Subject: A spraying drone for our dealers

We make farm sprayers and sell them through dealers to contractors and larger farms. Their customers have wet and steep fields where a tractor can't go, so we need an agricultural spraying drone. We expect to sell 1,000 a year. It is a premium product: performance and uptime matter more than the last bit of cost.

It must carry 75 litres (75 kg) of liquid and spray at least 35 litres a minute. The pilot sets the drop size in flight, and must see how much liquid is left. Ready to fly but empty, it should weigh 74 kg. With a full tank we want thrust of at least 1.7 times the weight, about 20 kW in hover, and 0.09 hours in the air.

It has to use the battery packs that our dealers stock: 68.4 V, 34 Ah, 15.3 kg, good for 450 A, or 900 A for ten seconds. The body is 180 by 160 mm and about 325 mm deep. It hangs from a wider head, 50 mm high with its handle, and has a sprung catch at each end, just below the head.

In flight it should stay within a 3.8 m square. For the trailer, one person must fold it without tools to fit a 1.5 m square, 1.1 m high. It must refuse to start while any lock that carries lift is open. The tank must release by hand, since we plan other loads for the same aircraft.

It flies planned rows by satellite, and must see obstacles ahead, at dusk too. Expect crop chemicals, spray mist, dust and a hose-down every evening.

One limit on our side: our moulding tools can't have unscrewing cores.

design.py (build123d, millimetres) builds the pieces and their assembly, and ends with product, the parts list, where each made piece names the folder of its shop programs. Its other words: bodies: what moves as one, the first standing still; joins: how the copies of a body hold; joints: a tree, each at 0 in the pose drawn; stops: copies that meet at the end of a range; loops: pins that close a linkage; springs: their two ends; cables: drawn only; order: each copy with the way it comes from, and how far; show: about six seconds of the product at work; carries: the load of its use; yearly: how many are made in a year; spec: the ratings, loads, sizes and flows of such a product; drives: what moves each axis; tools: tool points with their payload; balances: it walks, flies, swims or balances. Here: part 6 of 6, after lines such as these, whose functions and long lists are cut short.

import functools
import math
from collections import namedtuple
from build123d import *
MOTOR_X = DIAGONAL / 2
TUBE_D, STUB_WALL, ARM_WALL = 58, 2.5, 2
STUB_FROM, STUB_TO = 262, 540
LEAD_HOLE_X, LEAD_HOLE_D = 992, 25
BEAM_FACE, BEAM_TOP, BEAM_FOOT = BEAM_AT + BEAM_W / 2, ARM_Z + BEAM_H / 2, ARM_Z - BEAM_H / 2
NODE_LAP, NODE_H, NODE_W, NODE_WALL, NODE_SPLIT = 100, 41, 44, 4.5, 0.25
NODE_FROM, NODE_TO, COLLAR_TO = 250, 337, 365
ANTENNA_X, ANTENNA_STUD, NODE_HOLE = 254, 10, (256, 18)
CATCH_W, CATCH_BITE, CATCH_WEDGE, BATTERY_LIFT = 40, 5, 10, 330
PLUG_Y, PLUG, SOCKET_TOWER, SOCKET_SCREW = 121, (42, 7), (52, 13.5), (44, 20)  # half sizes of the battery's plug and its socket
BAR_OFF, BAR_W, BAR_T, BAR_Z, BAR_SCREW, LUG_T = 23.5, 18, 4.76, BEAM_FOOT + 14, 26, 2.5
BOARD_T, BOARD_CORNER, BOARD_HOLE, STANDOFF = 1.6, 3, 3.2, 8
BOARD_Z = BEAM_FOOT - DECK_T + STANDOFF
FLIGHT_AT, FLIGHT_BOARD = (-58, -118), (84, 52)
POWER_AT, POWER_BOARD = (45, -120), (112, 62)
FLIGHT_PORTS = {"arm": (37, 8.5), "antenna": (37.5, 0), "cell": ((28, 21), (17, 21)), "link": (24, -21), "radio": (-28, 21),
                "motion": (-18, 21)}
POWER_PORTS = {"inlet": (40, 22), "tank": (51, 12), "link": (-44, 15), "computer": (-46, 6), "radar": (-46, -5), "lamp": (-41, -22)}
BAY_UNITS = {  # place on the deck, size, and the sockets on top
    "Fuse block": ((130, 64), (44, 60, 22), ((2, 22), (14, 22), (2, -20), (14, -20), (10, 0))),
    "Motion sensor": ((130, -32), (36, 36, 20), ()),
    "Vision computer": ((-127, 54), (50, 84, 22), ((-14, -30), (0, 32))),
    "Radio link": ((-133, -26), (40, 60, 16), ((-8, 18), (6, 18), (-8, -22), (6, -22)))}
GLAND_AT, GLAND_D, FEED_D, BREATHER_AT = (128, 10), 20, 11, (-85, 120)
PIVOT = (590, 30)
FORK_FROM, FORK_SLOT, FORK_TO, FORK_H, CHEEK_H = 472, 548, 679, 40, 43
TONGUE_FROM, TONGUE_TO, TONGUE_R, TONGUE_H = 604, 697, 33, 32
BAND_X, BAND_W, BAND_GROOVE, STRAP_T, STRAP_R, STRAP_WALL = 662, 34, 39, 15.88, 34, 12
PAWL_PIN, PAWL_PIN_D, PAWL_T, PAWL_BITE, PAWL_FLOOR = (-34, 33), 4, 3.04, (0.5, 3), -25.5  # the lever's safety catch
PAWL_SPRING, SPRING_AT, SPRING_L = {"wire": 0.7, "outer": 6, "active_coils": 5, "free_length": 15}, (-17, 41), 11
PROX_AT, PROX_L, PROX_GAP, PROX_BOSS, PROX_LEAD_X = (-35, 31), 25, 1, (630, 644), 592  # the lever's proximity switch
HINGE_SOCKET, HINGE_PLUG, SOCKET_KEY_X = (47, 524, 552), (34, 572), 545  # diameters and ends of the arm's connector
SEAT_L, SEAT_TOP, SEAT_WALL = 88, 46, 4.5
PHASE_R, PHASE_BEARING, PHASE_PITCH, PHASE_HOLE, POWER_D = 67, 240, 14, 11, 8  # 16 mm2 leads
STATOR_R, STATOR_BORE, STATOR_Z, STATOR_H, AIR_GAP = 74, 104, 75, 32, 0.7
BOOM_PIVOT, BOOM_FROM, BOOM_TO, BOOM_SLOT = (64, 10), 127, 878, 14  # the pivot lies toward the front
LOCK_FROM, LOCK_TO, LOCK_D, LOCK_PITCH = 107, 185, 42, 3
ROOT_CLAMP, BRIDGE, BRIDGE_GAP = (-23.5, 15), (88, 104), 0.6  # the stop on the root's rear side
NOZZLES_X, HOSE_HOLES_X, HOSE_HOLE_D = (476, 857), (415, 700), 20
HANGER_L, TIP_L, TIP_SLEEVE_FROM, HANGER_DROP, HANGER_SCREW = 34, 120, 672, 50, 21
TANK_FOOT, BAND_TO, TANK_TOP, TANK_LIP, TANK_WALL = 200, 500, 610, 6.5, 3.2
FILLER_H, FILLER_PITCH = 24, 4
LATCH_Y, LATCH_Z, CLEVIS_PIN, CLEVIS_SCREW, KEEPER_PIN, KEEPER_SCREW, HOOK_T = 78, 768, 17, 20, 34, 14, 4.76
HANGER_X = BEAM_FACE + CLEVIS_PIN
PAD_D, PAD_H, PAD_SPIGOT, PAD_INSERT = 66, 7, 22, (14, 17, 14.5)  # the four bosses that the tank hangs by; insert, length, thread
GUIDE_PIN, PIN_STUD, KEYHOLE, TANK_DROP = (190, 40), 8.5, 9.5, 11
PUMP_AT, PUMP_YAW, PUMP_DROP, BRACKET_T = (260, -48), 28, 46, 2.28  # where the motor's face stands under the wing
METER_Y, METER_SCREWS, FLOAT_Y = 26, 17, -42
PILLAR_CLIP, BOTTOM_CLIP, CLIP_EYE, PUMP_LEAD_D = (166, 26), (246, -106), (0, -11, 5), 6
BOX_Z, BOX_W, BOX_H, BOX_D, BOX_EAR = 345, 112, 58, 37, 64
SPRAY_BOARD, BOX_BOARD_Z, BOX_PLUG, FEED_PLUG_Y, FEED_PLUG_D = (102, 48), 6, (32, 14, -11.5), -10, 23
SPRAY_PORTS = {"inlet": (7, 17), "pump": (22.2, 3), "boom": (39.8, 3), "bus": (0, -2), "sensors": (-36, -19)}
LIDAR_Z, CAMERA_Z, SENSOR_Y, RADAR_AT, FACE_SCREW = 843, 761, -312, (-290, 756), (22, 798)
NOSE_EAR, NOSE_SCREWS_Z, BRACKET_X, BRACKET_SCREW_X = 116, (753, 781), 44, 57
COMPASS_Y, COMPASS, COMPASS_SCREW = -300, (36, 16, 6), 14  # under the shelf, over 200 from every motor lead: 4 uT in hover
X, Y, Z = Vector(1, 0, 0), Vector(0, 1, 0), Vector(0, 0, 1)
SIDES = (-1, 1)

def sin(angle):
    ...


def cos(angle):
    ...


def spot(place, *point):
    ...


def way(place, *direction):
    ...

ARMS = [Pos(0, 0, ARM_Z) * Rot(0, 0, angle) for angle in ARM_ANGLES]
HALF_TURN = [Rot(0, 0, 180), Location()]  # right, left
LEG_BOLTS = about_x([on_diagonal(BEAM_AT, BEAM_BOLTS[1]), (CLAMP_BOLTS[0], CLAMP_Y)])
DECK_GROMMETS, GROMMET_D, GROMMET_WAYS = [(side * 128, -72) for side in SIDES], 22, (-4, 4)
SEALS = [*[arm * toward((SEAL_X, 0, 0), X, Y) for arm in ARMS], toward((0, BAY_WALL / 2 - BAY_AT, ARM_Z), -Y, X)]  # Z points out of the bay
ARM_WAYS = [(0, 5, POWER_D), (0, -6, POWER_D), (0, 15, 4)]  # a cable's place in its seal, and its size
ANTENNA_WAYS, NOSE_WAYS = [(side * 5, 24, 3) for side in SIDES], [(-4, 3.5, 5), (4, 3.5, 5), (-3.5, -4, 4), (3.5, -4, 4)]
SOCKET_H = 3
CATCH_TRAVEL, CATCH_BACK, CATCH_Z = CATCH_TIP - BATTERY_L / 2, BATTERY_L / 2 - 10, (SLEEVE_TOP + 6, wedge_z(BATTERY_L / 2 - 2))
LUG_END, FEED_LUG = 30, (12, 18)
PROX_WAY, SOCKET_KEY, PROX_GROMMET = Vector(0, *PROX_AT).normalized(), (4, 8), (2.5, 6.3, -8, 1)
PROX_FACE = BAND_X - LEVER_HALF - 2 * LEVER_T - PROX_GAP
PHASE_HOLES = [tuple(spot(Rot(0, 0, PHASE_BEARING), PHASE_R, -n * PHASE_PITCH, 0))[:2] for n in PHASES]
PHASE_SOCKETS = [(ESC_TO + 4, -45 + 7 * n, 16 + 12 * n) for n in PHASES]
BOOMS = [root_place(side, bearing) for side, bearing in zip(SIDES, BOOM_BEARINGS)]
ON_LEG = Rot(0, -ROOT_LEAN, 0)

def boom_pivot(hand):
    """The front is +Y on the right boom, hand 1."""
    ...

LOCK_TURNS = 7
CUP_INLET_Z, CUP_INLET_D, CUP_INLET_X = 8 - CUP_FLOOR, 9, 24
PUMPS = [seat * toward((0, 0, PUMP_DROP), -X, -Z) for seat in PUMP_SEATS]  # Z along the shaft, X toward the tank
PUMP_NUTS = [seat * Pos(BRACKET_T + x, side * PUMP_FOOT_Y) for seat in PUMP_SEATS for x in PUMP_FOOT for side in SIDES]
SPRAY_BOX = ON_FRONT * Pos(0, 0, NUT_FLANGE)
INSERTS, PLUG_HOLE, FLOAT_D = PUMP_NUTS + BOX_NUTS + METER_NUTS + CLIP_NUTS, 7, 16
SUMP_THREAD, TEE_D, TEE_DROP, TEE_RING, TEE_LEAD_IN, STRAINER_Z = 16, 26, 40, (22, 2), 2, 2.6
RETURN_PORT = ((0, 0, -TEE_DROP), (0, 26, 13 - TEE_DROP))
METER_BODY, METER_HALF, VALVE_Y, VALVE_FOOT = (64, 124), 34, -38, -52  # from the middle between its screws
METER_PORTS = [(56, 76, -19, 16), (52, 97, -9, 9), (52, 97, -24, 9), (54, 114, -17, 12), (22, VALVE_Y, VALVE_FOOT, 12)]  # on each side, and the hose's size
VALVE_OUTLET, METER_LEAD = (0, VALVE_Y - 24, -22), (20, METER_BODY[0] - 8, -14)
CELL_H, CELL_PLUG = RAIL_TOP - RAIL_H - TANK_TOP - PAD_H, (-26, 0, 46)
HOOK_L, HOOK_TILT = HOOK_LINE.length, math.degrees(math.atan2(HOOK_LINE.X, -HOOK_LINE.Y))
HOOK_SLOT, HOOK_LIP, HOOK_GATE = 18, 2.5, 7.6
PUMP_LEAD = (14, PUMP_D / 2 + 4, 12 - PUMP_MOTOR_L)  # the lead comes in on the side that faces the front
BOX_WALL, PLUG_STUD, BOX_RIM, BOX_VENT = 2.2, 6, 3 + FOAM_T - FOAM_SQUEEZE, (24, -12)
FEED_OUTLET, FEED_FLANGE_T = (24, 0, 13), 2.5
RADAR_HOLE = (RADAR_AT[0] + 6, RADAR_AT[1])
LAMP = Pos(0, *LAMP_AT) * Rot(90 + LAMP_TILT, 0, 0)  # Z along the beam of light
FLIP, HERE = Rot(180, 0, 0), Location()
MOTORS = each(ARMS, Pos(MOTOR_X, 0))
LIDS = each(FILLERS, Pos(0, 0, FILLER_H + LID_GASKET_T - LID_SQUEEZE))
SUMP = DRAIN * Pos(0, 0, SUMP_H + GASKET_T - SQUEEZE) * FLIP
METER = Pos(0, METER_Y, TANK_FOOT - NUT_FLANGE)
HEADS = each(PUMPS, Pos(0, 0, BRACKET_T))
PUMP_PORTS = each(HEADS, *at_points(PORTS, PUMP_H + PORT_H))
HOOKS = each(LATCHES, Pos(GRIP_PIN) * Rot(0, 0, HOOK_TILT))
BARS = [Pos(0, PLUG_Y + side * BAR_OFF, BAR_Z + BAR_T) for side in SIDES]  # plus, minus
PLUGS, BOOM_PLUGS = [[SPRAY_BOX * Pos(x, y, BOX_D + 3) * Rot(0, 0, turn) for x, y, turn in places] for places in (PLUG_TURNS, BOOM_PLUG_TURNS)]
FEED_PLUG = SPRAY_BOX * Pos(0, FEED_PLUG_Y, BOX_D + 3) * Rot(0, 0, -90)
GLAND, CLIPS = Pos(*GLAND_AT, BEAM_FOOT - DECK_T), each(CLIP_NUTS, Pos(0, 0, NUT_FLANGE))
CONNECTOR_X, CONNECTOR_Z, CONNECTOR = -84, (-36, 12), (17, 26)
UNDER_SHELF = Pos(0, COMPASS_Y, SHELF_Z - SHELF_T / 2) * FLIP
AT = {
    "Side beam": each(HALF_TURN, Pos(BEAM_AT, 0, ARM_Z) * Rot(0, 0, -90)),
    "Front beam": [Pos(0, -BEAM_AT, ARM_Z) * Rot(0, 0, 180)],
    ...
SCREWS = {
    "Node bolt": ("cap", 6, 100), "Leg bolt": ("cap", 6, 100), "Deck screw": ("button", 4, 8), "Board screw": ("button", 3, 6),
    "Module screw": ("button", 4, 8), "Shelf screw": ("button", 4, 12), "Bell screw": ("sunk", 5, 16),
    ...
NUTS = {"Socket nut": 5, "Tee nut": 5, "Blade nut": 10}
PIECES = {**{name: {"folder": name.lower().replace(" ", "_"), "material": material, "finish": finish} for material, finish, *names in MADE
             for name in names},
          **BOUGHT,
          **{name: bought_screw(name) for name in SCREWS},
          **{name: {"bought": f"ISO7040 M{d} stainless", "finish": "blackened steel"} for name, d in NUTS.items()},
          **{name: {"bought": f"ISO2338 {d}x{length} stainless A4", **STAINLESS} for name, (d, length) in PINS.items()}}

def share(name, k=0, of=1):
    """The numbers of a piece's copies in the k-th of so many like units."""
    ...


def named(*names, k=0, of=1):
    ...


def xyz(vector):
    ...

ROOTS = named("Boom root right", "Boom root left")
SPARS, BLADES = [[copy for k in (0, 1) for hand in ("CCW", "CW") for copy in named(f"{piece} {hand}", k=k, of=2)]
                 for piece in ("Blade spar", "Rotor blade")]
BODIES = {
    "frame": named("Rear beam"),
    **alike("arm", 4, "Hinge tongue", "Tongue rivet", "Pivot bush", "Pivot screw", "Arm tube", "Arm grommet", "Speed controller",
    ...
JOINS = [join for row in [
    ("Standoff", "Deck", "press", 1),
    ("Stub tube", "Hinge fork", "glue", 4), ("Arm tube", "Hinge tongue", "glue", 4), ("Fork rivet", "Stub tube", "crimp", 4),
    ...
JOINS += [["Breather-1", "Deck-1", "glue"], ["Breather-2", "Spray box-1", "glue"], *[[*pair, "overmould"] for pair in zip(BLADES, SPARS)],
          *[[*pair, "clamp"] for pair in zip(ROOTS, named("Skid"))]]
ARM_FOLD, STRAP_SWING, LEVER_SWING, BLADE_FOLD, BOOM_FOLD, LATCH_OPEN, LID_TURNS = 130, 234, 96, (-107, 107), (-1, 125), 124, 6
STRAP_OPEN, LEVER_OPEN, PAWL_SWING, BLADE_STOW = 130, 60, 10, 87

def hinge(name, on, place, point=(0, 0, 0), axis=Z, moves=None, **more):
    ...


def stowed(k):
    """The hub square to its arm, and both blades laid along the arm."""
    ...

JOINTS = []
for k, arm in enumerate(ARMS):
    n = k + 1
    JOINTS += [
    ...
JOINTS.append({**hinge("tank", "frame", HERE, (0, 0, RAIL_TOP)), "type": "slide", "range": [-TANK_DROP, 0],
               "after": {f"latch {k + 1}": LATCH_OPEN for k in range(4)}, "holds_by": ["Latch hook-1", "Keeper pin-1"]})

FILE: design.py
JOINTS.append({**hinge("battery", "frame", HERE, (0, 0, BEAM_TOP)), "type": "slide", "range": [0, BATTERY_LIFT], "comes_out": True,
               "after": {f"battery catch {n}": CATCH_TRAVEL for n in (1, 2)}, "holds_by": ["Battery catch-1", "Battery bearer-1"]})
for k, side in enumerate(SIDES):
    n = k + 1
    JOINTS += [
        hinge(f"boom {n}", "frame", BOOMS[k], (*boom_pivot(-side), 0), -Z * side, range=list(BOOM_FOLD), after={f"boom lock {n}": 360 * LOCK_TURNS},
              holds_by=[f"Boom lock-{n}", ROOTS[k]]),
        {**hinge(f"boom lock {n}", f"boom {n}", BOOMS[k], (LOCK_TO, 0, 0), X), "type": "screw", "pitch": LOCK_PITCH, "range": [0, 360 * LOCK_TURNS]},
        {**hinge(f"lid {n}", "tank", LIDS[k]), "type": "screw", "pitch": FILLER_PITCH, "range": [0, 360 * LID_TURNS], "comes_out": True},
        {**hinge(f"battery catch {n}", "battery", HALF_TURN[k], (0, CATCH_BACK, CATCH_Z[0]), -Y), "type": "slide", "range": [0, CATCH_TRAVEL],
         "holds_by": [f"Battery catch-{n}", "Battery-1"]},
        hinge(f"pump {n}", "tank", HEADS[k])]
JOINTS.sort(key=lambda joint: list(BODIES).index(joint["moves"]))

LOOPS = [{"between": [f"hook {k + 1}", "tank"], "type": "slot", "at": xyz(spot(hook, 0, -HOOK_L, 0)), "axis": xyz(way(hook, 0, 0, 1)),
          "along": xyz(way(hook, 0, 1, 0))} for k, hook in enumerate(HOOKS)]
SPRINGS = [{"copy": f"Pawl spring-{k + 1}", "from": ["frame", xyz(place.position)], "to": [f"catch {k + 1}", xyz(spot(place, 0, 0, SPRING_L))]}
           for k, place in enumerate(AT["Pawl spring"])]
STOPS = [{"joint": "tank", "at": -TANK_DROP, "between": ["Guide pin-1", "Side beam-1"]},
         {"joint": "battery", "at": 0, "between": ["Battery-1", "Battery bearer-1"]},
         *[{"joint": f"battery catch {n}", "at": at, "between": [f"Battery catch-{n}", stop]} for n in (1, 2)
           for at, stop in ((0, f"Battery bearer-{n}"), (CATCH_TRAVEL, "Battery-1"))],
         *[{"joint": f"{joint} {n}", "at": at, "between": pair} for n in (1, 2, 3, 4) for joint, at, pair in (
             ("catch", 0, [f"Lock pawl-{n}", f"Hinge fork-{n}"]), ("latch", 0, [f"Latch grip-{n}", f"Side beam-{(n + 1) // 2}"]),
             ("latch", LATCH_OPEN, [f"Latch grip-{n}", f"Latch clevis-{n}"]))],
         *[{"joint": f"boom lock {n}", "at": at, "between": [f"Boom lock-{n}", stop]} for n, root in enumerate(ROOTS, 1)
           for at, stop in ((0, root), (360 * LOCK_TURNS, f"Knuckle screw-{n}"))],
         *[{"joint": f"boom {n}", "at": BOOM_FOLD[0], "between": [f"Boom knuckle-{n}", root]} for n, root in enumerate(ROOTS, 1)]]
# A rotor lifts 390 N at 1750 rpm and 24 N m, and 736 N at 2380 rpm and 45 N m. A pump moves 8 mL a turn: 20 L/min at 2600 rpm, with 0.55 N m.
# A disc throws 10 L/min at 14000 rpm with 0.28 N m.
DRIVES = ([{"joint": f"rotor {n}", "by": [f"Motor stator-{n}", f"Motor magnet ring-{n}"], "rated": 27, "peak": 48, "speed": 2500 * 6}
           for n in (1, 2, 3, 4)]
          + [{"joint": f"disc {n}", "by": [f"Atomizer motor-{n}", f"Atomizer shaft-{n}"], "rated": 0.3, "peak": 0.6, "speed": 14000 * 6}
             for n in (1, 2, 3, 4)]
          + [{"joint": f"pump {n}", "by": [f"Pump motor-{n}", f"Pump shaft-{n}"], "rated": 0.8, "peak": 1.7, "speed": 3000 * 6} for n in (1, 2)])


def put(name, direction=Z, travel=0, k=0, of=1, only=None):
    """Steps that bring a piece's copies from a direction of its own."""
    steps = {}
    for n in only or share(name, k, of):
        steps.setdefault(tuple(xyz(way(AT[name][n], *direction))), []).append(f"{name}-{n + 1}")
    reach = travel or (SCREWS[name][2] + 4 if name in SCREWS else 16 if name in NUTS else 120)
    return [{"put": copies, "from": list(side), "travel": reach} for side, copies in steps.items()]


def first(*names, k=0, of=1):
    return [{"put": named(*names, k=k, of=of)}]


def aside(group, steps, place=HERE, direction=Z, travel=150):
    """A group that is built on the bench, and then fitted."""
    return [{"group": group, "steps": steps}, {"put": ["@" + group], "from": xyz(way(place, *direction)), "travel": travel}]


def steps(k, of, *rows):
    return [step for row in rows for step in put(*([row] if isinstance(row, str) else row), k=k, of=of)]


def both(a, b, place, direction, travel):
    """The two parts of a bought unit."""
    return [{"put": [a, b], "from": xyz(way(place, *direction)), "travel": travel}]


def arm_steps(k):
    n = k + 1
    bearings = [both(f"Bearing outer ring-{j}", f"Bearing inner ring-{j}", HERE, -Z, 70) for j in (2 * n, 2 * n - 1)]
    motor = [*first("Motor base", k=k, of=4), *steps(k, 4, ("Phase grommet", -Z, 20), "Motor stator"), *bearings[0],
             *steps(k, 4, ("Bearing spacer", -Z), ("Inner spacer", -Z)), *bearings[1],
             *steps(k, 4, ("Circlip", -Z, 20), "Motor shaft", ("End washer", -Z, 20), "Shaft screw")]
    hub = [{"put": [f"Hub clamp-{2 * n - 1}"]}, *steps(k, 4, "Blade sleeve", "Disc spring"), *put("Blade friction washer", only=(4 * k, 4 * k + 2)),
           *[step for j in (2 * k, 2 * k + 1)
             for step in aside(f"moulded blade {j + 1}", [{"put": [SPARS[j]]}, {"put": [BLADES[j]], "from": [0, 0, 1], "travel": 60}], travel=60)],
           *put("Blade friction washer", only=(4 * k + 1, 4 * k + 3)), *put("Hub clamp", -Z, only=[2 * k + 1]),
           *steps(k, 4, ("Blade washer", Z, 20), ("Blade bolt", Z, 60), ("Blade nut washer", Z, 20), "Blade nut")]
    return [*first("Arm tube", k=k, of=4),
            *steps(k, 4, ("Hinge tongue", -X), ("Tongue rivet", Z, 20), ("Arm grommet", -Z, 20), ("Controller saddle", Y)),
            {"put": named("Speed controller", "Navigation light", "Light lens", k=k, of=4), "from": xyz(way(ARMS[k], *-Y)), "travel": 60},
            *steps(k, 4, "Saddle screw", ("Motor seat", X), "Seat screw"),
            *aside(f"motor {n}", motor), *steps(k, 4, "Motor screw"),
            *aside(f"bell {n}", [*first("Motor bell", k=k, of=4), *steps(k, 4, ("Motor magnet ring", -Z), "Ring screw")]),
            *steps(k, 4, "Bell screw"),
            *aside(f"cover {n}", [*first("Tip cover", k=k, of=4), *steps(k, 4, ("Tip cleat", Z, 20), "Cleat screw")], direction=-Z),
            *steps(k, 4, "Cover screw"),
            *aside(f"propeller {n}", hub), *steps(k, 4, "Hub screw")]


def skid_steps(k):
    sockets_on = (0, 3) if k == 0 else (1, 2)
    return [*first("Skid", k=k, of=2), *put(("Boom root right", "Boom root left")[k], way(ON_LEG, 0, 0, 1), 560),
            *steps(k, 2, "Root screw", ("Tee shell", Y, 40)),
            *put("Leg socket", only=sockets_on),
            *put("Socket bolt", only=sockets_on), *put("Socket nut", only=sockets_on)]

def boom_steps(k):
    atomizers = [step for j in (2 * k, 2 * k + 1) for step in aside(f"atomizer {j + 1}", [
        *first("Atomizer motor", "Atomizer shaft", k=j, of=4),
        *steps(j, 4, ("Cup gasket", -Z), ("Atomizer cup", -Z), "Cup screw", ("Elbow ring", Z, 20), ("Nozzle elbow", X, 20), ("Atomizer disc", -Z, 20),
               "Disc screw")], BOOMS[k], -Z, 30)]
    return [*first("Boom tube", k=k, of=2),
            *steps(k, 2, ("Boom knuckle", -X), ("Boom lock", Z, 800), "Knuckle screw", ("Nozzle hanger", X, 450), ("Boom ferrule", X, 240),
                   ("Tip hanger", X, 140), ("Boom plug", Z, 20), ("Boom grommet", -Z, 20), ("Hanger grommet", X, 45)),
            *atomizers, *steps(k, 2, ("Atomizer screw", Z, 90), "Hanger key", "Hanger screw")]


def pump_steps(k):
    return [*first("Pump motor", "Pump shaft", k=k, of=2), *steps(k, 2, "Pump bracket"),
            *aside(f"pump body {k + 1}", [*first("Pump housing", k=k, of=2), *steps(k, 2, ("Shaft seal", -Z, 20))], HEADS[k], travel=50),
            *steps(k, 2, ("Pump impeller", Z, 30), ("Pump ring", Z, 20), ("Pump cover", Z, 30), ("Port cartridge", Z, 30), "Pump screw")]


TANK_STEPS = [
    *first("Tank"), *[step for n, place in enumerate(INSERTS, 1) for step in both(f"Tank boss-{n}", f"Tank insert-{n}", place, Z, 20)],
    *[step for k in range(4) for step in aside(f"hanger {k + 1}", [*first("Hanger insert", k=k, of=4), *steps(k, 4, ("Hanger boss", -Z, 30))], travel=30)],
    *steps(0, 1, ("Filler neck", Z, 20), ("Sump neck", Z, 20), ("Tank plug", Z, 20), ("Level switch", Z, 50)),
    *aside("sump", [*first("Sump cap"), *aside("outlet", [*first("Sump tee"), *put("Tee ring", Z, 20)], SUMP, -Z),
                    *steps(0, 1, "Sump gasket", "Strainer")], SUMP, -Z, 60), *put("Flow meter", -Z),
    *[step for k in (0, 1) for step in aside(f"pump unit {k + 1}", pump_steps(k), PUMP_NUTS[4 * k], travel=60)],
    *aside("spray hub", [*first("Spray box"), *put("Breather", only=[1]), *put("Box gasket"), *put("Spray board"),
                         *aside("hub lid", [*first("Spray box lid"), *steps(0, 1, ("Feed plug", Z, 20), "Feed screw", ("Boom hub plug", Z, 20),
                                                                            ("Boom hub nut", Z, 40), ("Hub plug", Z, 20), ("Hub nut", Z, 40))], SPRAY_BOX),
                         *put("Box screw")], SPRAY_BOX),
    *steps(0, 1, ("Cable clip", Z, 20), "Tank screw", ("Load cell", Z, 30), "Hanger rail", "Cell screw", ("Latch keeper", Z, 30)),
    *steps(1, 2, "Clevis screw"), *steps(0, 1, ("Keeper pin", Z, 20), ("Guide pin", Z, 30), ("Tank buffer", Z, 30)),
    *[step for k in (0, 1) for step in aside(f"filler {k + 1}", [*first("Tank lid", k=k, of=2),
                                                                 *steps(k, 2, ("Lid gasket", -Z), "Lid vent", ("Vent valve", Z, 20))], travel=45)]]
SENSOR_STEPS = [*first("Nose bracket"), *steps(0, 1, "Lidar", "Camera", "Sensor screw", ("Nose shelf", -X), ("Nose stay", -Z, 30), "Shelf screw",
                                                ("Compass", Z, 10), "Compass screw")]
NOSE_STEPS = [
    {"put": named("Nose left"), "path": [[0, -26, 0], [54, -20, 0], [0, -200, 0]]}, *steps(1, 2, "Nose screw"),
    *steps(0, 1, ("Radar", Z, 20), ("Radar screw", Z, 60)),
    {"group": "right shell", "steps": [*first("Nose right"), *put("Nose grille", Z, 20)]},
    {"put": ["@right shell"], "path": [[0, -26, 0], [-54, -20, 0], [0, -200, 0]]},
    *steps(0, 2, "Nose screw"), *steps(0, 1, ("Nose face", -Y), "Face screw")]
LAMP_STEPS = [*first("Lamp sink"), *steps(0, 1, ("Lamp seal", Z, 20), "Thermal pad", "Lamp board", "Lamp lens", "Lens screw")]
DECK_STEPS = [
    *first("Deck"), *put("Breather", only=[0]),
    *steps(0, 1, ("Standoff", -Z), "Grommet", ("Feed gland", -Z, 20), "Gland nut", "Bay gasket", "Sleeve gasket", "Flight board", "Power board",
           "Board screw", *BAY_UNITS, "Module screw", ("Socket mount", Z, 20), "Battery socket", ("Mount sleeve", -Z, 20), "Socket screw",
           "Socket gasket", "Bus bar")]


def lock_steps(k):
    lever = {"put": [f"Lock lever-{k + 1}"], "path": [xyz(way(ARMS[k], 0, -PAWL_BITE[1], 0)), [0, 0, 30]]}
    return [*steps(k, 4, ("Lock strap", X, 60), ("Strap pin", Z, 40)), lever,
            *steps(k, 4, ("Lever spring", X, 30), ("Lever pin", Z, 30), ("Catch pin", Z, 30), ("Strap screw", Z, 16))]


# Every lead is plugged or screwed down from above before the cover goes on; a folded outer arm comes off at the plug in its open fork.
ORDER = [
    {"put": named("Node half")[1::2]}, *steps(0, 1, "Beam dowel", "Side beam", "Front beam", "Rear beam", ("Beam grommet", -Z, 60), "Stub tube"),
    *put("Node half", only=(0, 2, 4, 6)), *steps(0, 1, "Node washer", "Node bolt", ("Node nut", Z, 20)),
    *aside("deck", DECK_STEPS, direction=-Z), *put("Deck screw"),
    *aside("sensors", SENSOR_STEPS, direction=-Y), *put("Bracket screw"), *aside("lamp", LAMP_STEPS, direction=-Y), *put("Lamp screw"),
    *steps(0, 1, ("Hinge fork", X), ("Fork rivet", Z, 20), ("Pawl spring", Z, 30), ("Lock pawl", -X, 30), ("Pawl pin", Z, 30),
           ("Lock sensor", -Z, 30), ("Sensor nut", -Z, 20), ("Sensor grommet", Z, 20), ("Strap post", Z, 20)),
    *[step for k, arm in enumerate(ARMS) for step in both(f"Hinge socket-{k + 1}", f"Hinge plug-{k + 1}", arm, X, 170)], *put("Socket key", Z, 20),
    *aside("landing gear", [*aside("right skid", skid_steps(0)), *steps(0, 1, ("Brace", X)), *put("Brace clamp", Z, 500, only=[0]),
                            *put("Brace clamp", Z, 150, only=[1]), *put("Brace clamp screw"),
                            *aside("left skid", skid_steps(1), direction=X), *steps(0, 1, ("Tee cap", -Y, 40), "Tee bolt", "Tee nut")], direction=-Z),
    *[step for n in share("Leg nut") for step in put("Leg nut", -Y * math.copysign(1, LEG_BOLTS[n % 4][1]), 30, only=[n])],
    *steps(0, 1, "Leg bolt", ("RTK antenna", Z, 20)),
    {"group": "tank module", "steps": TANK_STEPS},
    {"put": ["@tank module"], "path": [[0, 0, 2.1 - TANK_DROP], [0, KEYHOLE, 0], [0, 0, -14], [0, -KEYHOLE, 0], [0, 0, -6], [1100, 0, 0]]},
    *put("Latch clevis", Z, 30), *steps(0, 2, "Clevis screw"),
    *[{"put": [f"Latch hook-{k + 1}"], "path": [xyz(way(hook, 0, -HOOK_LIP - HOOK_GATE / 2, 0)), xyz(way(hook, 40, 0, 0))]} for k, hook in enumerate(HOOKS)],
    *steps(0, 1, ("Latch grip", X, 50), ("Grip pin", Z, 30), ("Latch spring", (X - Y).normalized(), 40), ("Clevis pin", Z, 30)),
    *[step for k in (0, 1) for step in aside(f"spray boom {k + 1}", boom_steps(k), BOOMS[k], X, 90)],
    *steps(0, 1, ("Boom pivot", Z, 20), ("Boom connector", Y, 40)),
    *[step for k in range(4) for step in aside(f"outer arm {k + 1}", arm_steps(k), ARMS[k], Y, 80)],
    *steps(0, 1, ("Pivot bush", Z, 30), "Pivot screw"), *[step for k in range(4) for step in lock_steps(k)],
    *steps(0, 1, "Cable lug", "Feed lug", "Terminal screw", ("Front arm seal", Y), ("Rear arm seal", Y), ("Nose seal", Y), "Battery guide", "Guide screw"),
    *steps(0, 1, ("Bearer spacer", Z, 20), "Battery bearer", "Bearer screw"), *NOSE_STEPS,
    {"put": named("Battery", "Battery catch"), "from": [0, 0, 1], "travel": BATTERY_LIFT,
     "aside": {copy: xyz(way(turn, 0, -CATCH_TRAVEL, 0)) for copy, turn in zip(named("Battery catch"), HALF_TURN)}}]


def run(body, place, *points):
    return [[body, xyz(spot(place, *point))] for point in points]


def cable(d, *runs, finish="black rubber"):
    return {"d": d, "finish": finish, "through": [point for points in runs for point in points]}


def hose(d, *runs):
    return cable(d, *runs, finish="white rubber")


def handed(body, side, *points):
    """Points of the left side, or their mirror images on the right."""
    return run(body, HERE, *[(side * x, y, z) for x, y, z in points])


def bent(d, *corners):
    """Points along straights that meet in bends of over three diameters' radius."""
    path = FilletPolyline(*corners, radius=3.4 * d)
    count = math.ceil(path.length / (1.2 * d))
    return [tuple(path @ (n / count)) for n in range(count + 1)]


def lead(d, *corners, then=(), finish="black rubber"):
    return cable(d, run("frame", HERE, *bent(d, *corners)), then, finish=finish)


def on_flight(x, y):
    """A socket's mouth."""
    return FLIGHT_AT[0] + x, FLIGHT_AT[1] + y, BOARD_Z + BOARD_T + 4


def on_power(port, height=6):
    return POWER_AT[0] + POWER_PORTS[port][0], POWER_AT[1] + POWER_PORTS[port][1], BOARD_Z + BOARD_T + height


def on_unit(name, k):
    at, size, ports = BAY_UNITS[name]
    return at[0] + ports[k][0], at[1] + ports[k][1], BEAM_FOOT + size[2] + SOCKET_H


def rise(at, z):
    return [at, (*at[:2], z)]


def fall(z, at):
    return rise(at, z)[::-1]


def through(seal, hole, inside, outside=20):
    return [tuple(spot(SEALS[seal], *hole[:2], z)) for z in (-inside, outside)]


def coil(x, y, z):
    """Loose turns in the arm tube: 80 mm of slack, of which the fold draws 68."""
    return [(x + 8 * n, y + r * cos(32 * n), z + r * sin(32 * n)) for n in range(31) for r in [16.5 * min(1, sin(min(n, 30 - n, 9) * 10) ** 2)]]


def to_controller(k, d, x, y, z):
    return run(f"arm {k + 1}", ARMS[k], *bent(d, (LEAD_HOLE_X - 60, y, z), (x, y, z), (x, -TUBE_D / 2 - 1, z)))


def arm_lead(k, j, d, *corners, finish="black rubber"):
    """From the bay through the cover's seal to the socket in the fork, and from its plug past the hinge to the speed controller."""
    y, z = ((2, 4.5), (2, -4.5), (-4.5, 0))[j]
    return [lead(d, *corners, then=run("frame", ARMS[k], *[(x, y, z) for x in (STUB_FROM + 10, NODE_TO, FORK_FROM, HINGE_SOCKET[1])]), finish=finish),
            cable(d, run("frame", ARMS[k], (HINGE_PLUG[1], y, z), (PIVOT[0], y, z)),
                  run(f"arm {k + 1}", ARMS[k], (PIVOT[0] + 4, y, z), (TONGUE_FROM + 4, y, z), (BAND_X - 20, y, z), *coil(BAND_X + 10, y, z)),
                  to_controller(k, d, LEAD_HOLE_X + y, y, z), finish=finish)]


def arm_cables(k):
    side, rear, arm = (-1, 1, 1, -1)[k], k > 1, f"arm {k + 1}"
    (plus_low, plus_high), (minus_low, minus_high) = [[(side * (BAR_SCREW + LUG_END), bar.position.Y, bar.position.Z + z) for z in (5, 15)] for bar in BARS]
    plus, minus = ([plus_high, *through(k, ARM_WAYS[0], 43)], [minus_low, (side * 70, 144, 757), *through(k, ARM_WAYS[1], 35)]) if rear else (
        [plus_low, (side * 107, 97, 761), *through(k, ARM_WAYS[1], 30)],
        [minus_high, (side * 74, 144, 768), (side * 107, 96, 787), (side * 107, 30, 772), *through(k, ARM_WAYS[0], 30)])
    height, lane, inside = ((749, [(-88, -108, 782)], 25), (760, [], 17), (781, [(116, -100, 782)], 17), (782, [(-116, -70, 781)], 17))[k]
    port = on_flight(side * FLIGHT_PORTS["arm"][0], FLIGHT_PORTS["arm"][1] * (1 if rear else -1))
    prox, inside_fork = Vector(0, *PROX_AT), PROX_WAY * (HINGE_PLUG[0] / 2 + 5)
    switch = [X * (PROX_FACE - PROX_L) + prox, X * (PROX_LEAD_X + 24) + prox, *[X * (PROX_LEAD_X + x) + PROX_WAY * r for x, r in (
        (15, 48.5), (7, 49), (1.5, 44.5), (0, 38), (-1, 31), (-6, 24.5))], X * (PROX_LEAD_X - 18) + inside_fork, X * HINGE_SOCKET[2] + inside_fork]
    return [*arm_lead(k, not rear, POWER_D, *plus, finish="red rubber"), *arm_lead(k, rear, POWER_D, *minus),
            *arm_lead(k, 2, 4, *rise(port, height), *lane, *through(k, ARM_WAYS[2], inside)),
            cable(2.5, run("frame", ARMS[k], *map(tuple, switch))),
            *[cable(POWER_D, run(arm, ARMS[k], *bent(POWER_D, (x, y, z), (x + 20, y, z), *fall(z, (MOTOR_X + u, v, STATOR_Z - 4)))))
              for (u, v), (x, y, z) in zip(PHASE_HOLES, PHASE_SOCKETS)]]


def down_boom(k, j, d):
    """Behind the leg and the pivot, and through the knuckle to the j-th hole in the tube; the leads lie outside the hoses."""
    side, (y, z) = SIDES[k], {9: (-2.5, 4.6), 5: (5.2, 2.6)}[d]
    return (run("frame", BOOMS[k], *[(x, side * (y + out), SIDES[j] * z) for x, out in ((-34, 28), (0, 31.5), (26, 30), (50, 21))])
            + run(f"boom {k + 1}", BOOMS[k], *[(x, side * (y + out), SIDES[j] * z)
                                              for x, out in [(BRIDGE[0] - 8, 6), (LOCK_FROM - 4, 1),
                                                             *[(x, 0) for x in range(BOOM_FROM, HOSE_HOLES_X[j] - 45, 40)]]]))


def pigtail(d, plug, port, height):
    return cable(d, run("tank", plug, (0, 0, -PLUG_STUD)), run("tank", SPRAY_BOX, (*port, BOX_BOARD_Z + BOARD_T + height)))


def spray_lines(k):
    side, boom, lines, fork = SIDES[k], f"boom {k + 1}", [], (176, 124, 268)
    delivery, suction = PUMP_PORTS[2 * k:2 * k + 2]
    port, *branches, bypass, valve = [METER.position + at[:3] for at in METER_PORTS]
    pillar, bottom = [run("tank", clip, *[(side * x, *CLIP_EYE[1:]) for x in (-6, 6)]) for clip in CLIPS[2 * k:2 * k + 2]]
    x, y, z = PUMP_LEAD
    lines += [hose(16, run("tank", SUMP, *[(side * x, 0, -TEE_DROP) for x in (36, 48)]),
                   handed("tank", side, (86, -146, 181), (124, -134, 208), (156, -108, 238)),
                   run("tank", suction, (0, 0, 16), (0, 0, 4))),
              hose(16, run("tank", HERE, *bent(16, spot(delivery, 0, 0, 4), spot(delivery, 0, 0, 98),
                                               (side * 120, port.Y, port.Z), (side * port.X, port.Y, port.Z)))),
              hose(12, handed("tank", side, tuple(bypass), (70, 138, 181), (100, 118, 174), (110, 74, 160), (92, 20, 150), (54, -8, 146), tuple(valve))),
              cable(PUMP_LEAD_D, run("tank", PLUGS[k], (15, 0, 9), (30, 0, 9)), handed("tank", side, (112, -207, 349)), pillar,
                    handed("tank", side, (196, -183, 331), (216, -146, 300)), bottom[::-1], handed("tank", side, (300, -112, 309), (344, -90, 308)),
                    run("tank", PUMPS[k], (x, -side * (y + 12), z), (x, -side * y, z))),
              cable(8, run("tank", BOOM_PLUGS[k], (15, 0, 9)),
                    handed("tank", side, (50, -184, 276), (88, -162, 262), (126, -128, 260), (142, -80, 262), (146, -20, 264), (150, 60, 265), fork))]
    for j, z in enumerate(CONNECTOR_Z):
        off, hole, nozzle = 5 * SIDES[j], HOSE_HOLES_X[j], NOZZLES_X[j]
        y, elbow = 5 * side, (nozzle - SIDES[j] * (CUP_INLET_X + 10), 0, CUP_INLET_Z + 16 - HANGER_DROP)
        under = [(hole + 38, 0, -36), (nozzle + 6, 0, -34), (elbow[0] - 3, 0, -53)] if j == 0 else [(hole + 42, 0, -53), (nozzle - 72, 0, -59),
                (elbow[0] - 8, 0, -75)]
        sag = (hole + 18, y * 1.6, -52) if j == 0 else (hole + 60, y * 1.8, -52)
        lines += [hose(9, handed("tank", side, tuple(branches[j]), tuple(branches[j] + X * 10), (92, 128, 204 - off * 1.6),
                                 (122, 138, 238 - off * 1.4), (166, 154, 268 + off)),
                       run("frame", BOOMS[k], (-140, y * 1.6 - side * off * 0.6, off * 0.9 - 14), (-80, y * 3.6, off - 8)), down_boom(k, j, 9),
                       run(boom, BOOMS[k], (hole - 22, -y / 2, 3.5 * j - 4.5), (hole, -y / 3, -13), (hole + 13, -y / 4, -26), *under, elbow)),
                  cable(5, handed("tank", side, fork),
                        run("frame", BOOMS[k], (CONNECTOR_X - 60, 0, z * 0.7 - 6), *[(CONNECTOR_X + x, 0, z) for x in (-26, 0)])),
                  cable(5, run("frame", BOOMS[k], (CONNECTOR_X, 0, z), (CONNECTOR_X + 26, 0, z), (CONNECTOR_X + 38, y * 2, z * 0.8)), down_boom(k, j, 5)[1:],
                        run(boom, BOOMS[k], (hole - 20, y, -1), (hole - 6, y, -6), (hole + 2, y, -16), (hole + 8, y * 1.7, -31), sag,
                            (nozzle - 25, 0, -HANGER_DROP - 12)))]
    return [*lines, *[pigtail(d, plug, (side * SPRAY_PORTS[port][0], SPRAY_PORTS[port][1]), 9.5)
                      for d, plug, port in ((5, PLUGS[k], "pump"), (6, BOOM_PLUGS[k], "boom"))]]


def cell_lead(side, j, height, *lane, drop):
    (x, y), cell = DECK_GROMMETS[side > 0], (side * (HANGER_X + CELL_PLUG[0]), SIDES[j] * LATCH_Y, TANK_TOP + PAD_H + CELL_PLUG[2])
    y, port = y + GROMMET_WAYS[j], on_flight(*[side * value for value in FLIGHT_PORTS["cell"][j]])
    points = bent(3, cell, (side * 170, *cell[1:]), (x, y, 680), (x, y, height), *lane, *fall(drop, port))
    return cable(3, [["tank" if z < 670 else "frame", xyz((x, y, z))] for x, y, z in points])


def coax(k, j, inside, *corners):
    y = ANTENNA_WAYS[j][0] / 2
    up = [tuple(spot(ARMS[k], ANTENNA_X, y, z)) for z in (19, NODE_H - ANTENNA_STUD)]
    return lead(3, *corners, *through(k, ANTENNA_WAYS[j], inside), *up)


def from_computer(z, y):
    (x0, y0), (w, l, _), _ = BAY_UNITS["Vision computer"]
    return [(x0 + w / 2 - 5, y0 - l / 2, z), (x0 + w / 2 - 5, y, z)]


FEEDS, GLAND_TOP = [tuple(spot(bar, FEED_LUG[0], 0, FEED_LUG[1])) for bar in BARS], BEAM_FOOT + 6
# Supply: the battery gives 68.4 V, 450 A (900 A for 10 s) through its own fuse and power switch to the socket and its two bus bars.
#   Loaded hover takes 290 A, full thrust 750 A, spraying 42 A more. The remote's stop key disarms every drive; the power switch cuts them.
#   68.4 V, 100 A (200 A peak) each: bus bars > 16 mm2 pair with a plug at the hinge > speed controller > three 16 mm2 phase leads > motor.
#   68.4 V: bus bars > 10 mm2 pair > fuse block, whose two fuses break the battery's short-circuit current:
#     50 A fuse, 42 A at the full rate and 61 V > 6 mm2 payload cable > feed plug > spray board > a fuse for each drive, smaller than the plugs
#       behind it: 8 A for a pump (5.2 A, 11 A at peak; plug 16 A), 12.5 A for an atomizer (8.5 A, 17 A at peak; plugs 20 A a pole).
#     10 A fuse, 1.5 A > power board > three converters, each with its own fuse:
#       12 V, 0.8 A for flight board, motion sensor and radio alone; 24 V, 1.1 A for the lamp board; 12 V, 3.3 A for radar, compass and
#       computer, which feeds lidar and camera. Each outlet of this last rail has a fuse, and through a diode the rail backs up the first.
#   12 V, 1 A: spray board > flow meter, level switch and the return valve's coil (0.5 A), which a transistor on the board switches.
#   3.3 V: flight board > antennas; limited to 53 mA a side > load cells.
# Signals: flight board > CAN lead to each speed controller, which also feeds its light and reads its lock sensor; serial leads to motion
#   sensor and radio; the load cells' leads. Each antenna has a coax to the flight board (GNSS) and one to the radio (commands, RTK
#   corrections, video). Lidar (Ethernet), camera (video) and the battery (CAN: current, charge, warnings) go to the computer, which has an
#   Ethernet lead to the radio. A second CAN bus runs through the power board to computer, radar, compass and spray board, which
#   gives pumps and atomizers their speed.
CABLES = [
    *[line for k in range(4) for line in arm_cables(k)], *spray_lines(0), *spray_lines(1),
    lead(7, *rise(FEEDS[0], 795), *fall(795, on_unit("Fuse block", 0)), finish="red rubber"),
    lead(7, *rise(FEEDS[1], 795), (75, 144, 795), *fall(795, on_unit("Fuse block", 1))),
    lead(5, *rise(on_unit("Fuse block", 4), 789), (130, -40, 789), *fall(789, on_power("inlet", 15))),
    lead(4, *rise(on_power("link"), 761), *fall(761, on_flight(*FLIGHT_PORTS["link"]))),
    lead(4, *from_computer(751, -80), (-60, -111, 793), *fall(765, on_power("computer"))),
    lead(4, *rise(on_unit("Radio link", 0), 773), *fall(773, on_unit("Vision computer", 0))),
    lead(4, *rise(on_unit("Radio link", 1), 768), (-120, -60, 785), (-100, -93, 785), *fall(760, on_flight(*FLIGHT_PORTS["radio"]))),
    lead(3, *[(x, PLUG_Y, 741) for x in (-SOCKET_TOWER[0], -100)], *fall(782, on_unit("Vision computer", 1))),
    lead(3, (116, -50, 745), (116, -88, 745), (60, -86, 756), *fall(756, on_flight(*FLIGHT_PORTS["motion"]))),
    cell_lead(-1, 0, 750, (-115, -118, 750), drop=758), cell_lead(-1, 1, 754, (-106, -121, 752), drop=760),
    cell_lead(1, 0, 750, (100, -92, 752), (60, -96, 760), drop=757), cell_lead(1, 1, 750, (100, -87, 752), (60, -92, 764), drop=762),
    coax(0, 1, 15, *rise(on_flight(-FLIGHT_PORTS["antenna"][0], 0), 791)), coax(1, 0, 15, *rise(on_flight(*FLIGHT_PORTS["antenna"]), 766)),
    coax(0, 0, 17, *rise(on_unit("Radio link", 2), 791)), coax(1, 1, 22, *rise(on_unit("Radio link", 3), 796), (-90, -92, 796)),
    lead(5, *from_computer(739, -60), (-98, -94, 752), (-60, -120, 771), *through(4, NOSE_WAYS[0], 28, 90), (0, -262, LIDAR_Z), (0, SENSOR_Y, LIDAR_Z)),
    lead(5, *from_computer(745, -60), (-95, -87, 756), (-50, -112, 775), *through(4, NOSE_WAYS[1], 36, 100), (0, -290, CAMERA_Z),
         (0, SENSOR_Y, CAMERA_Z)),
    lead(4, *rise(on_power("radar"), 763), *through(4, NOSE_WAYS[2], 12, 80), (14, *RADAR_HOLE), (BRACKET_X + BRACKET_T, *RADAR_HOLE)),
    lead(3, tuple(spot(UNDER_SHELF, 0, -COMPASS[1] / 2 - 4, COMPASS[2] / 2)), (0, -266, 781), (20, -260, 768), (22, RADAR_HOLE[0], RADAR_HOLE[1] + 4),
         (BRACKET_X + BRACKET_T, RADAR_HOLE[0], RADAR_HOLE[1] + 4)),
    lead(4, on_power("lamp"), *through(4, NOSE_WAYS[3], 17, 50),
         then=run("frame", HERE, (4, -222, 760), (4, -234, 750), (4, -246, 720), (5, -243, 698), (19, -231, 686), (33, -215, 679), (29, -198, 673),
                  (11, -195, 670), (1, -212, 667)) + run("frame", LAMP, (0, 0, -24), (0, 0, 0))),
    *[lead(5, *rise((GLAND_AT[0] + 2.5 * side, GLAND_AT[1], GLAND_TOP), 776), *fall(776, on_unit("Fuse block", k)), finish=colour)
      for side, k, colour in ((-1, 2, "red rubber"), (1, 3, "black rubber"))],
    lead(3, *rise((GLAND_AT[0], GLAND_AT[1] - 4, GLAND_TOP), 762), (120, -80, 768), *fall(765, on_power("tank", 4))),
    cable(FEED_D, run("frame", GLAND, (0, 0, 8), (0, 0, -10), (0, 0, -30)),
          run("tank", HERE, (116, 50, 630), (104, 150, 556), (88, 204, 496), (80, 196, 420), (84, 166, 300), (100, 116, 240), (106, 40, 232), (106, -50, 232),
              (92, -122, 232), (58, -166, 240), (16, -190, 268)), run("tank", FEED_PLUG, FEED_OUTLET)),
    *[cable(4, run("tank", SPRAY_BOX, *bent(4, *rise((4 * side, FEED_PLUG_Y, BOX_D + 3 - PLUG_STUD), 19),
                                            (side * SPRAY_PORTS["inlet"][0], SPRAY_PORTS["inlet"][1], 19))), finish=colour)
      for side, colour in ((-1, "black rubber"), (1, "red rubber"))],
    pigtail(2, FEED_PLUG, SPRAY_PORTS["bus"], 7), pigtail(3, PLUGS[2], SPRAY_PORTS["sensors"], 7),
    cable(4, run("tank", PLUGS[2], (15, 0, 9), (26, 0, 14)),
          run("tank", HERE, (24, -216, 314), (26, -198, 280), (40, -164, 254), (62, -124, 222), (62, -84, 200), (54, -58, 193))),
    *[cable(3, run("tank", HERE, (54, -58, 193), *points))
      for points in ([(36, -44, 194), (12, FLOAT_Y, TANK_FOOT - 5)], [(42, -20, 191), (26, 40, 187), tuple(METER.position + METER_LEAD)])],
    hose(12, run("tank", METER, VALVE_OUTLET, (0, VALVE_Y - 44, -25)), run("tank", SUMP, (0, 46, 23 - TEE_DROP), RETURN_PORT[1]))]

AT_WORK = {**{f"rotor {n}": 1440 for n in (1, 2, 3, 4)}, **{f"disc {n}": 2160 for n in (1, 2, 3, 4)}, "pump 1": 720, "pump 2": 720}
STOWED = {name: value + AT_WORK.get(name, 0) for k in range(4) for name, value in stowed(k).items()}
SHOW = [{"move": AT_WORK, "light": True, "seconds": 3, "steady": True},
        {"move": {**STOWED, **{f"catch {n}": PAWL_SWING for n in (1, 2, 3, 4)}}, "seconds": 0.8},
        {"move": {f"lever {n}": LEVER_OPEN for n in (1, 2, 3, 4)}, "seconds": 0.4},
        {"move": {**{f"strap {n}": STRAP_OPEN for n in (1, 2, 3, 4)}, **{f"boom lock {n}": 360 * LOCK_TURNS for n in (1, 2)}}, "seconds": 0.7},
        {"move": {**{f"arm {n}": ARM_FOLD for n in (1, 2, 3, 4)}, **{f"boom {n}": BOOM_FOLD[1] for n in (1, 2)}}, "seconds": 1.8}]

PAYLOAD_KG, PEAK_THRUST = 75, 736  # in the tank; newtons at each rotor

product = {
    "name": "Agricultural spraying drone",
    "yearly": 1000,
    "pieces": PIECES,
    "bodies": BODIES,
    "joins": JOINS,
    "joints": JOINTS,
    "stops": STOPS,
    "loops": LOOPS,
    "springs": SPRINGS,
    "drives": DRIVES,
    "tools": [{"on": "Tank-1", "at": [0, 0, 420], "payload_kg": PAYLOAD_KG}],
    "balances": True,
    "cables": CABLES,
    "order": ORDER,
    "show": SHOW,
    "carries": [{"on": ["Tank-1"], "newtons": round(PAYLOAD_KG * 9.81)}],
    "spec": {"grams": 74000, "volts": 68.4, "watts": 20000, "run_hours": 0.09,
             "loads": [{"on": f"Motor seat-{k + 1}", "newtons": PEAK_THRUST, "way": [0, 0, 1], "at": xyz(spot(motor, 0, 0, SEAT_TOP))}
                       for k, motor in enumerate(MOTORS)],
             "flows": [{"of": "water", "bar": 0.04, "in": [0, 0, 420], "out": xyz(spot(SUMP, 33, 0, -TEE_DROP)), "bore": 12}]},
}
